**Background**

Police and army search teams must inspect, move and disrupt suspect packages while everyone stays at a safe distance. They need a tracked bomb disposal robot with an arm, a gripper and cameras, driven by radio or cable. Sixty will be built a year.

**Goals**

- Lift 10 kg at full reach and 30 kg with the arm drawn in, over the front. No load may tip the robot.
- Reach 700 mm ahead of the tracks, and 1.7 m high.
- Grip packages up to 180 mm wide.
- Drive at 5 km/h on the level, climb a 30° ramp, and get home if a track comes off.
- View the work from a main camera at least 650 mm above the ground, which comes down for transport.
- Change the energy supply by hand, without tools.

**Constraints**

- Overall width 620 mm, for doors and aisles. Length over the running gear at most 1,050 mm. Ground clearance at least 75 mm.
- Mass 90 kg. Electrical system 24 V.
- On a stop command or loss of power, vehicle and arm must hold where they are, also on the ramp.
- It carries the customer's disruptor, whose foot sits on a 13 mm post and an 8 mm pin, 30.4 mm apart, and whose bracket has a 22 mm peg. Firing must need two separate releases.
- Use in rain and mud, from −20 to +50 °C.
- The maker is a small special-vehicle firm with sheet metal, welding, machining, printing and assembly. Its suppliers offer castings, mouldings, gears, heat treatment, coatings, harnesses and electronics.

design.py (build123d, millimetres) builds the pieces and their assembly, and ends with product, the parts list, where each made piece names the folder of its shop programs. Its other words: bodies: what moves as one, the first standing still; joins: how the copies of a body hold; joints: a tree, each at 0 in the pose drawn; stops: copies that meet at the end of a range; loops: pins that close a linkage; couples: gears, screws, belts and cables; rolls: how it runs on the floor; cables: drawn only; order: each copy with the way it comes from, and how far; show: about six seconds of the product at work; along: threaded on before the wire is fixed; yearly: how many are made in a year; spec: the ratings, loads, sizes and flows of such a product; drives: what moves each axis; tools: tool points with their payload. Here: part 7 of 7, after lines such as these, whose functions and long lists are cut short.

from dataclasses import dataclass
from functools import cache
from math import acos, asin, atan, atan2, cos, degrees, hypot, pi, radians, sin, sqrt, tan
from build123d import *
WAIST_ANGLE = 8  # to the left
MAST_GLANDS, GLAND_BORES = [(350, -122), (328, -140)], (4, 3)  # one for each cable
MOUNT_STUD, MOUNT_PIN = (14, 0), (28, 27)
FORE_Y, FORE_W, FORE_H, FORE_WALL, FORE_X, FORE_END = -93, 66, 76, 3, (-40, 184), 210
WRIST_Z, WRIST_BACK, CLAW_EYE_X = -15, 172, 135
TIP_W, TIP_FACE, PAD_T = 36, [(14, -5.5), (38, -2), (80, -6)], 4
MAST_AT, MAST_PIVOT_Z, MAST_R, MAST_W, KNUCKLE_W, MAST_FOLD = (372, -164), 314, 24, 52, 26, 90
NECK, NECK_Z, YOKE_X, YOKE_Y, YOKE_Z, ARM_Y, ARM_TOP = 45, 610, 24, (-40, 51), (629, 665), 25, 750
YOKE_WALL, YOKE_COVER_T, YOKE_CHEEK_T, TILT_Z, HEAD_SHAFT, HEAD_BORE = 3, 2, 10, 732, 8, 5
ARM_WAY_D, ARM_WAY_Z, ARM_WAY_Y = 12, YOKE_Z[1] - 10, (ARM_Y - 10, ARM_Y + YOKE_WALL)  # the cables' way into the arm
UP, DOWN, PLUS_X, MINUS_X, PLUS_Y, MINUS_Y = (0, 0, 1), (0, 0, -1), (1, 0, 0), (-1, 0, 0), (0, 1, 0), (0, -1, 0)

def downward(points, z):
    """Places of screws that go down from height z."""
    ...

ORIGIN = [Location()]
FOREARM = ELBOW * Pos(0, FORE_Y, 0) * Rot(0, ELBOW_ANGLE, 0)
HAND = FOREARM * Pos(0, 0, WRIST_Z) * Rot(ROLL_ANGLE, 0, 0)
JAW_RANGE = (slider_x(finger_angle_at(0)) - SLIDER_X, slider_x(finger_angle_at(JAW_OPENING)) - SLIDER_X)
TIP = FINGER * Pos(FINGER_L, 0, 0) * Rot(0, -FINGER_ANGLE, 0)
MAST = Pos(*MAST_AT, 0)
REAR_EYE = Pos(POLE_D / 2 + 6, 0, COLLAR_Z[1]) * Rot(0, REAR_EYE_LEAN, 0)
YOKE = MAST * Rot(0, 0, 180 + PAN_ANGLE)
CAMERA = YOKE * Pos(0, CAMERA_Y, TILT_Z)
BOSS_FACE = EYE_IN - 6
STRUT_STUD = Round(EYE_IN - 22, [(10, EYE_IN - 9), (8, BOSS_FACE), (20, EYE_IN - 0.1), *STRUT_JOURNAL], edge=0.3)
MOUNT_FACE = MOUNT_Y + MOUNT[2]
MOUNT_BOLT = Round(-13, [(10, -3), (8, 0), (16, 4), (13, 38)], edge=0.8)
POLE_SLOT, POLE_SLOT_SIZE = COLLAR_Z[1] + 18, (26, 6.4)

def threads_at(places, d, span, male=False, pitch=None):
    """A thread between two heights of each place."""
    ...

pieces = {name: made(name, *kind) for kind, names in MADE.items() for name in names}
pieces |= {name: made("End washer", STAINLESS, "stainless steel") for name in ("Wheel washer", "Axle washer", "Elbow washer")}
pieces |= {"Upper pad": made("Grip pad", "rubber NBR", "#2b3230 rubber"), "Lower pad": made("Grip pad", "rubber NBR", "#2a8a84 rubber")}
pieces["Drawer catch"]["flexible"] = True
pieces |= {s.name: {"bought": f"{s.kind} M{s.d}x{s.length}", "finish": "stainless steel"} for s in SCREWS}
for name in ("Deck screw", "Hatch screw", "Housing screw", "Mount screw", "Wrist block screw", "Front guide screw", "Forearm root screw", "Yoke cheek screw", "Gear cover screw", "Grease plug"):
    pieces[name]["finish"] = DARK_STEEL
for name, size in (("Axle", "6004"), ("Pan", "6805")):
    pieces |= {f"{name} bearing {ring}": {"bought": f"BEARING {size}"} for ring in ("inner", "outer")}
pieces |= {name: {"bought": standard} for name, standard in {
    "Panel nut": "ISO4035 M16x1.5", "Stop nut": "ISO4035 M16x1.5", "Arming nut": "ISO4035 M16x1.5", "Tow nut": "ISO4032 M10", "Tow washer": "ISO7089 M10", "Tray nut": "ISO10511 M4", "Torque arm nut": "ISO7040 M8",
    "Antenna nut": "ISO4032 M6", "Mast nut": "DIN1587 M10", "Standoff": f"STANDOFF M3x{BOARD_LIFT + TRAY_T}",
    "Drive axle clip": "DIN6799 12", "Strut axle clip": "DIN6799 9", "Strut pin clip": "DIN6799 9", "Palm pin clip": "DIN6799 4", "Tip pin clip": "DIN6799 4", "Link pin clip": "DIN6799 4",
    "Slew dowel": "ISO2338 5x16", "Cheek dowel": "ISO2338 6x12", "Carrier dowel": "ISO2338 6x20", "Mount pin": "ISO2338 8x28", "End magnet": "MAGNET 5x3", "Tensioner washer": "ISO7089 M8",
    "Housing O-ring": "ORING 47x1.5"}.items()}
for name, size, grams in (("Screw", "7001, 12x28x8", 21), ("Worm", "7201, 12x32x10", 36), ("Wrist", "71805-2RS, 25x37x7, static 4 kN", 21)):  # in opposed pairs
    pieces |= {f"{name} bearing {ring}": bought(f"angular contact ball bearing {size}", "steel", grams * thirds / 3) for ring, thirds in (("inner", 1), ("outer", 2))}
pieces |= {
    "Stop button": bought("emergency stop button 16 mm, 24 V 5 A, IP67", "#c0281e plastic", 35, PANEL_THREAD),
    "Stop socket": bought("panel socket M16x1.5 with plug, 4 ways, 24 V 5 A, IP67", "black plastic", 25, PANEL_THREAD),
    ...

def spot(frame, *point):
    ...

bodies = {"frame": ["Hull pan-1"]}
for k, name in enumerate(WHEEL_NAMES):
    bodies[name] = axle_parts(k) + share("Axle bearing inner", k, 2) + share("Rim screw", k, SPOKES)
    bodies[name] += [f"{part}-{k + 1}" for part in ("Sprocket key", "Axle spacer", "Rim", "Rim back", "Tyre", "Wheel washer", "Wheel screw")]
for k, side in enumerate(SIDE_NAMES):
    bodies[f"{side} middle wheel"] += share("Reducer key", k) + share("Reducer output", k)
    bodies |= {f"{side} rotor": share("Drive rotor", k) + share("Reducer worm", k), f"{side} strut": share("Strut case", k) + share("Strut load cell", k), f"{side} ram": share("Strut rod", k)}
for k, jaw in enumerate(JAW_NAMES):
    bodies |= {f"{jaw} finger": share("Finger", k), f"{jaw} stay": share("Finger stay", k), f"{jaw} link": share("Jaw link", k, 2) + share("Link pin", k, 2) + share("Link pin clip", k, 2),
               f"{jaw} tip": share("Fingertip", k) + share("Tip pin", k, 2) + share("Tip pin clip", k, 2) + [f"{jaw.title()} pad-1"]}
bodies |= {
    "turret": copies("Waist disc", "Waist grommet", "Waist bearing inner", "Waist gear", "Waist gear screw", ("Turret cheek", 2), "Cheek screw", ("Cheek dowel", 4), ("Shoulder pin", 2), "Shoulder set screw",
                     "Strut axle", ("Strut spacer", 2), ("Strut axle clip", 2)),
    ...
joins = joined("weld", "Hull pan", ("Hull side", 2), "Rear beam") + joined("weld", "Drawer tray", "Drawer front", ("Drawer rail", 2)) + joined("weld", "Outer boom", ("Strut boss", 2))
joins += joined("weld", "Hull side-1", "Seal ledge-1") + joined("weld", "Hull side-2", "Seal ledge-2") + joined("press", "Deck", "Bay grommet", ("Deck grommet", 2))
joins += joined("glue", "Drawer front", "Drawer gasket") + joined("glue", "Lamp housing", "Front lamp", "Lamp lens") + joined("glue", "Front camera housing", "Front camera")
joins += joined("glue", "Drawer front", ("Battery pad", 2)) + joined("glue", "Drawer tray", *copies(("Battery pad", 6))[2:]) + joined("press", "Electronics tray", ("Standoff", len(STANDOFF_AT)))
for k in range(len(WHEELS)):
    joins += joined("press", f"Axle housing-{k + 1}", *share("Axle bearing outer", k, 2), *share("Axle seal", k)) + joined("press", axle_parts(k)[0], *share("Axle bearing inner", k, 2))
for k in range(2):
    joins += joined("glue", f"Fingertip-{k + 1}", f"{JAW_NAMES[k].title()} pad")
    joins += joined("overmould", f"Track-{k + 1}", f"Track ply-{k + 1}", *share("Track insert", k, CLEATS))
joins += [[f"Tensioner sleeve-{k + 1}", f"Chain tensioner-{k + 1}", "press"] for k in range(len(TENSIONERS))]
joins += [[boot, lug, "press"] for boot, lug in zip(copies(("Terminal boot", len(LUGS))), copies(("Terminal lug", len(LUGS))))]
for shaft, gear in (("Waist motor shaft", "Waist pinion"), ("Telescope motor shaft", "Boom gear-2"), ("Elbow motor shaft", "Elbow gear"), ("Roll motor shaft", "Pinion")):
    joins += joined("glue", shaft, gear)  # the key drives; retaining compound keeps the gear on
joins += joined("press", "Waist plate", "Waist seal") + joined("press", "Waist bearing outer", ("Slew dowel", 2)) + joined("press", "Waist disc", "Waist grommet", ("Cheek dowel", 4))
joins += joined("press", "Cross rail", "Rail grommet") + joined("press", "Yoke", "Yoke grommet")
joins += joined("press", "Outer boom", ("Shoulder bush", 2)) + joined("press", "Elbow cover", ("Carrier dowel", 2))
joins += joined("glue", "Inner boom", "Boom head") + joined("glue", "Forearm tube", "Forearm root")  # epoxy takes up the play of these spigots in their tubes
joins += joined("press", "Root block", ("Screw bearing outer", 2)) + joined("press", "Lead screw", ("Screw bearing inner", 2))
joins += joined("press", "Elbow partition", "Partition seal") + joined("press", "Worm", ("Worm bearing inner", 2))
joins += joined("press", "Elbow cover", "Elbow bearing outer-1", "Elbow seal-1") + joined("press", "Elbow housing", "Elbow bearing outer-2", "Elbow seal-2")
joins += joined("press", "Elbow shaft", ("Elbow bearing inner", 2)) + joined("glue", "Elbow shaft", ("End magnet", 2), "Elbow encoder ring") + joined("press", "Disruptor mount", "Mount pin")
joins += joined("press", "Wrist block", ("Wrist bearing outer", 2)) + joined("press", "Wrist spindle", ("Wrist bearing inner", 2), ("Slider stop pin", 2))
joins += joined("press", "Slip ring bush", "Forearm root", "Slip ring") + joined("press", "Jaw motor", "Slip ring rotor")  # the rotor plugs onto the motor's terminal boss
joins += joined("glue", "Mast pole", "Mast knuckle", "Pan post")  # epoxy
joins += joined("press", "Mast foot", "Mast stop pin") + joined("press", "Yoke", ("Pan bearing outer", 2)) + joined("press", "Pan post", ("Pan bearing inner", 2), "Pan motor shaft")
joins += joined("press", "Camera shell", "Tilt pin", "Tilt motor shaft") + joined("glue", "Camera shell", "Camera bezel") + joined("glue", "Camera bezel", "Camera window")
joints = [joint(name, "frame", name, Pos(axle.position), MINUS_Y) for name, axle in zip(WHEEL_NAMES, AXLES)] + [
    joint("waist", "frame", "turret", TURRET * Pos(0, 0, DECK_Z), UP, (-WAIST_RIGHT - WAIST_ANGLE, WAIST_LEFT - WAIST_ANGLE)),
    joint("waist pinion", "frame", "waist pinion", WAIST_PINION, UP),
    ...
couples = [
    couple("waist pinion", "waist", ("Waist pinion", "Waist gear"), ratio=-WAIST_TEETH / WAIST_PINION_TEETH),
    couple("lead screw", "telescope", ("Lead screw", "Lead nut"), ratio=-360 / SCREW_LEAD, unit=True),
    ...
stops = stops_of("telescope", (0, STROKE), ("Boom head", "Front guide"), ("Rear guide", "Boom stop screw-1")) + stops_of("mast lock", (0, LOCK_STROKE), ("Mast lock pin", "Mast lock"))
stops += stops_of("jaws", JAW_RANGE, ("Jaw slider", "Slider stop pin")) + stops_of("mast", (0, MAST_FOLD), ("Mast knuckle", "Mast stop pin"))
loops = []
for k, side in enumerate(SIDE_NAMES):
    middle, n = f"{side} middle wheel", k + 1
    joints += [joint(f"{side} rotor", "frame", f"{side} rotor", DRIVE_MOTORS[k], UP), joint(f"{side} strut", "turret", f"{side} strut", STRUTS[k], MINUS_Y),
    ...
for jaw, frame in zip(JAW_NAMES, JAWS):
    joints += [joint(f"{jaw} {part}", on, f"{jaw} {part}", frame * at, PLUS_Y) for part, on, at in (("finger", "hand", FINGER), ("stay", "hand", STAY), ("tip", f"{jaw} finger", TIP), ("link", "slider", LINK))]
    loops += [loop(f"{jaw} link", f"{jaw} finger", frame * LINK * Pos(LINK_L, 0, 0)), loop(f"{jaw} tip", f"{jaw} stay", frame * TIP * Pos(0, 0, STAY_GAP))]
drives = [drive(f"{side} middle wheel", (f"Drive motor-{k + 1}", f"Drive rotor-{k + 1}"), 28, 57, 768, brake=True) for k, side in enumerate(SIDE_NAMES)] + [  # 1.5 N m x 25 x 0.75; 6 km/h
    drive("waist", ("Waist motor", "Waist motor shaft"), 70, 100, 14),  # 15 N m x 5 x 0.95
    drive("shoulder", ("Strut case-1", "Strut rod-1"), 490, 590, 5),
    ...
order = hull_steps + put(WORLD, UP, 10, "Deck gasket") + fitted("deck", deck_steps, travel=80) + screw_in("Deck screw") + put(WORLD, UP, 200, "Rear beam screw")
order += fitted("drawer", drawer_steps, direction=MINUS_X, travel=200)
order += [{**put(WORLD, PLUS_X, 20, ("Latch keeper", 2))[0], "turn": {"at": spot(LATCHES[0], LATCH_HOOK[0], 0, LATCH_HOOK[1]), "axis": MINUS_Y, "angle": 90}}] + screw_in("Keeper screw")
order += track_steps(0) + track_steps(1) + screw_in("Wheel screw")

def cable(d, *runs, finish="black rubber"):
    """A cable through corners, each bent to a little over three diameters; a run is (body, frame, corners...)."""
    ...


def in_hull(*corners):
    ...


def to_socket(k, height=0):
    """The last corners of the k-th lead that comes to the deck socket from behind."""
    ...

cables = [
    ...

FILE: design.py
    cable(3, ("forearm", FOREARM, (27, -3, 20), (27, -12, 4), (34, -8, WRIST_Z + 9))),  # slip ring
    cable(3, ("forearm", FOREARM, (27, -3, 22), (27, -22, 14), (CLAW_EYE_X, -22, 12), (CLAW_EYE_X, -FORE_W / 2, 12))),  # claw camera
    cable(2, ("hand", HAND, (64, 7, 0), (68, 11, 0), (74, 10, 0))),  # slip ring to jaw motor
    cable(GLAND_BORES[0], in_hull(*to_socket(5)[::-1], (300, -112, 205), (*MAST_GLANDS[0], 205), (*MAST_GLANDS[0], 268), (MAST_AT[0], -127, 292)),
          ("mast", MAST, (0, 36, 335), (0, 22, POLE_SLOT - 14), (0, 0, POLE_SLOT + 10), (0, 0, YOKE_Z[0] + 21))),  # pan, tilt and zoom camera, up the pole
    cable(GLAND_BORES[1], in_hull(*to_socket(6)[::-1], (290, -119, 208), (*MAST_GLANDS[1], 208), (*MAST_GLANDS[1], 262), (345, -112, 268), (MAST_AT[0], -120, 282)),
          ("mast", MAST, (3, 43, 335)), ("mast", MAST * REAR_EYE, (16, 44, 14), (16, 18, 14))),  # rear camera; both mast leads rise close to the foot, outside the sweep of the boom's tail
    cable(3, ("yoke", YOKE, (0, 8, ARM_WAY_Z - 3), (0, 16, ARM_WAY_Z), (0, 38, ARM_WAY_Z), (0, 38, TILT_Z - 35))),  # tilt motor
    cable(2, ("yoke", YOKE, (3, 8, ARM_WAY_Z - 3), (3, 16, ARM_WAY_Z), (3, 42, ARM_WAY_Z), (0, 49.5, ARM_WAY_Z + 30), (0, 49.5, TILT_Z)), ("camera", CAMERA, (0, 20, 0))),  # zoom camera, through the hollow tilt shaft
]

# ================================================================ the product
TOOL_POINT = spot(HAND, (TIP * Pos(TIP_FACE[-1][0], 0, 0)).position.X, 0, 0)
pieces["Strut pin"]["threads"] = threads_at(ORIGIN, 10, (STRUT_STUD.start, BOSS_FACE - 3), True)
pieces["Strut boss"]["threads"] = threads_at(ORIGIN, 10, (BOSS_FACE, BOSS_FACE - 18))
pieces["Mount stud"]["threads"] = threads_at(ORIGIN, 10, (MOUNT_BOLT.start, -3), True)
pieces["Disruptor mount"]["threads"] = threads_at(downward([MOUNT_STUD], MOUNT_FACE), 10, (0, -16))

product = {
    "name": "Tracked bomb disposal robot",
    "yearly": 60,
    "pieces": pieces,
    "bodies": bodies,
    "joins": joins,
    "joints": joints,
    "stops": stops,
    "loops": loops,
    "couples": couples,
    "rolls": {"along": MINUS_X, "wheels": [["left middle wheel", "Tyre-2"], ["right middle wheel", "Tyre-5"]]},  # all six roll, on their tracks
    "drives": drives,
    "tools": [{"on": "Palm-1", "at": TOOL_POINT, "payload_kg": 10}],  # at full reach; 30 kg with the telescope in, both over the front
    "cables": cables,
    "order": order,
    "show": [
        {"move": {"roll": 300, "pan": 40, "jaws": JAW_RANGE[1]}, "seconds": 1.3},
        {"move": {"waist": -WAIST_ANGLE, "shoulder": -33, "telescope": 240, "elbow": -5, "wrist": 97, "pan": 5, "tilt": -20}, "seconds": 1.8},
        {"move": {"jaws": JAW_RANGE[0] / 2}, "seconds": 0.7},
        {"move": {"shoulder": 12, "telescope": 0, "elbow": -15, "tilt": 10}, "seconds": 1.3},
        {"move": {"roll": 0, "waist": -60, "pan": -45}, "seconds": 1.3},
    ],
    "spec": {"size": [None, 620, None], "grams": 90000, "volts": 24},
}
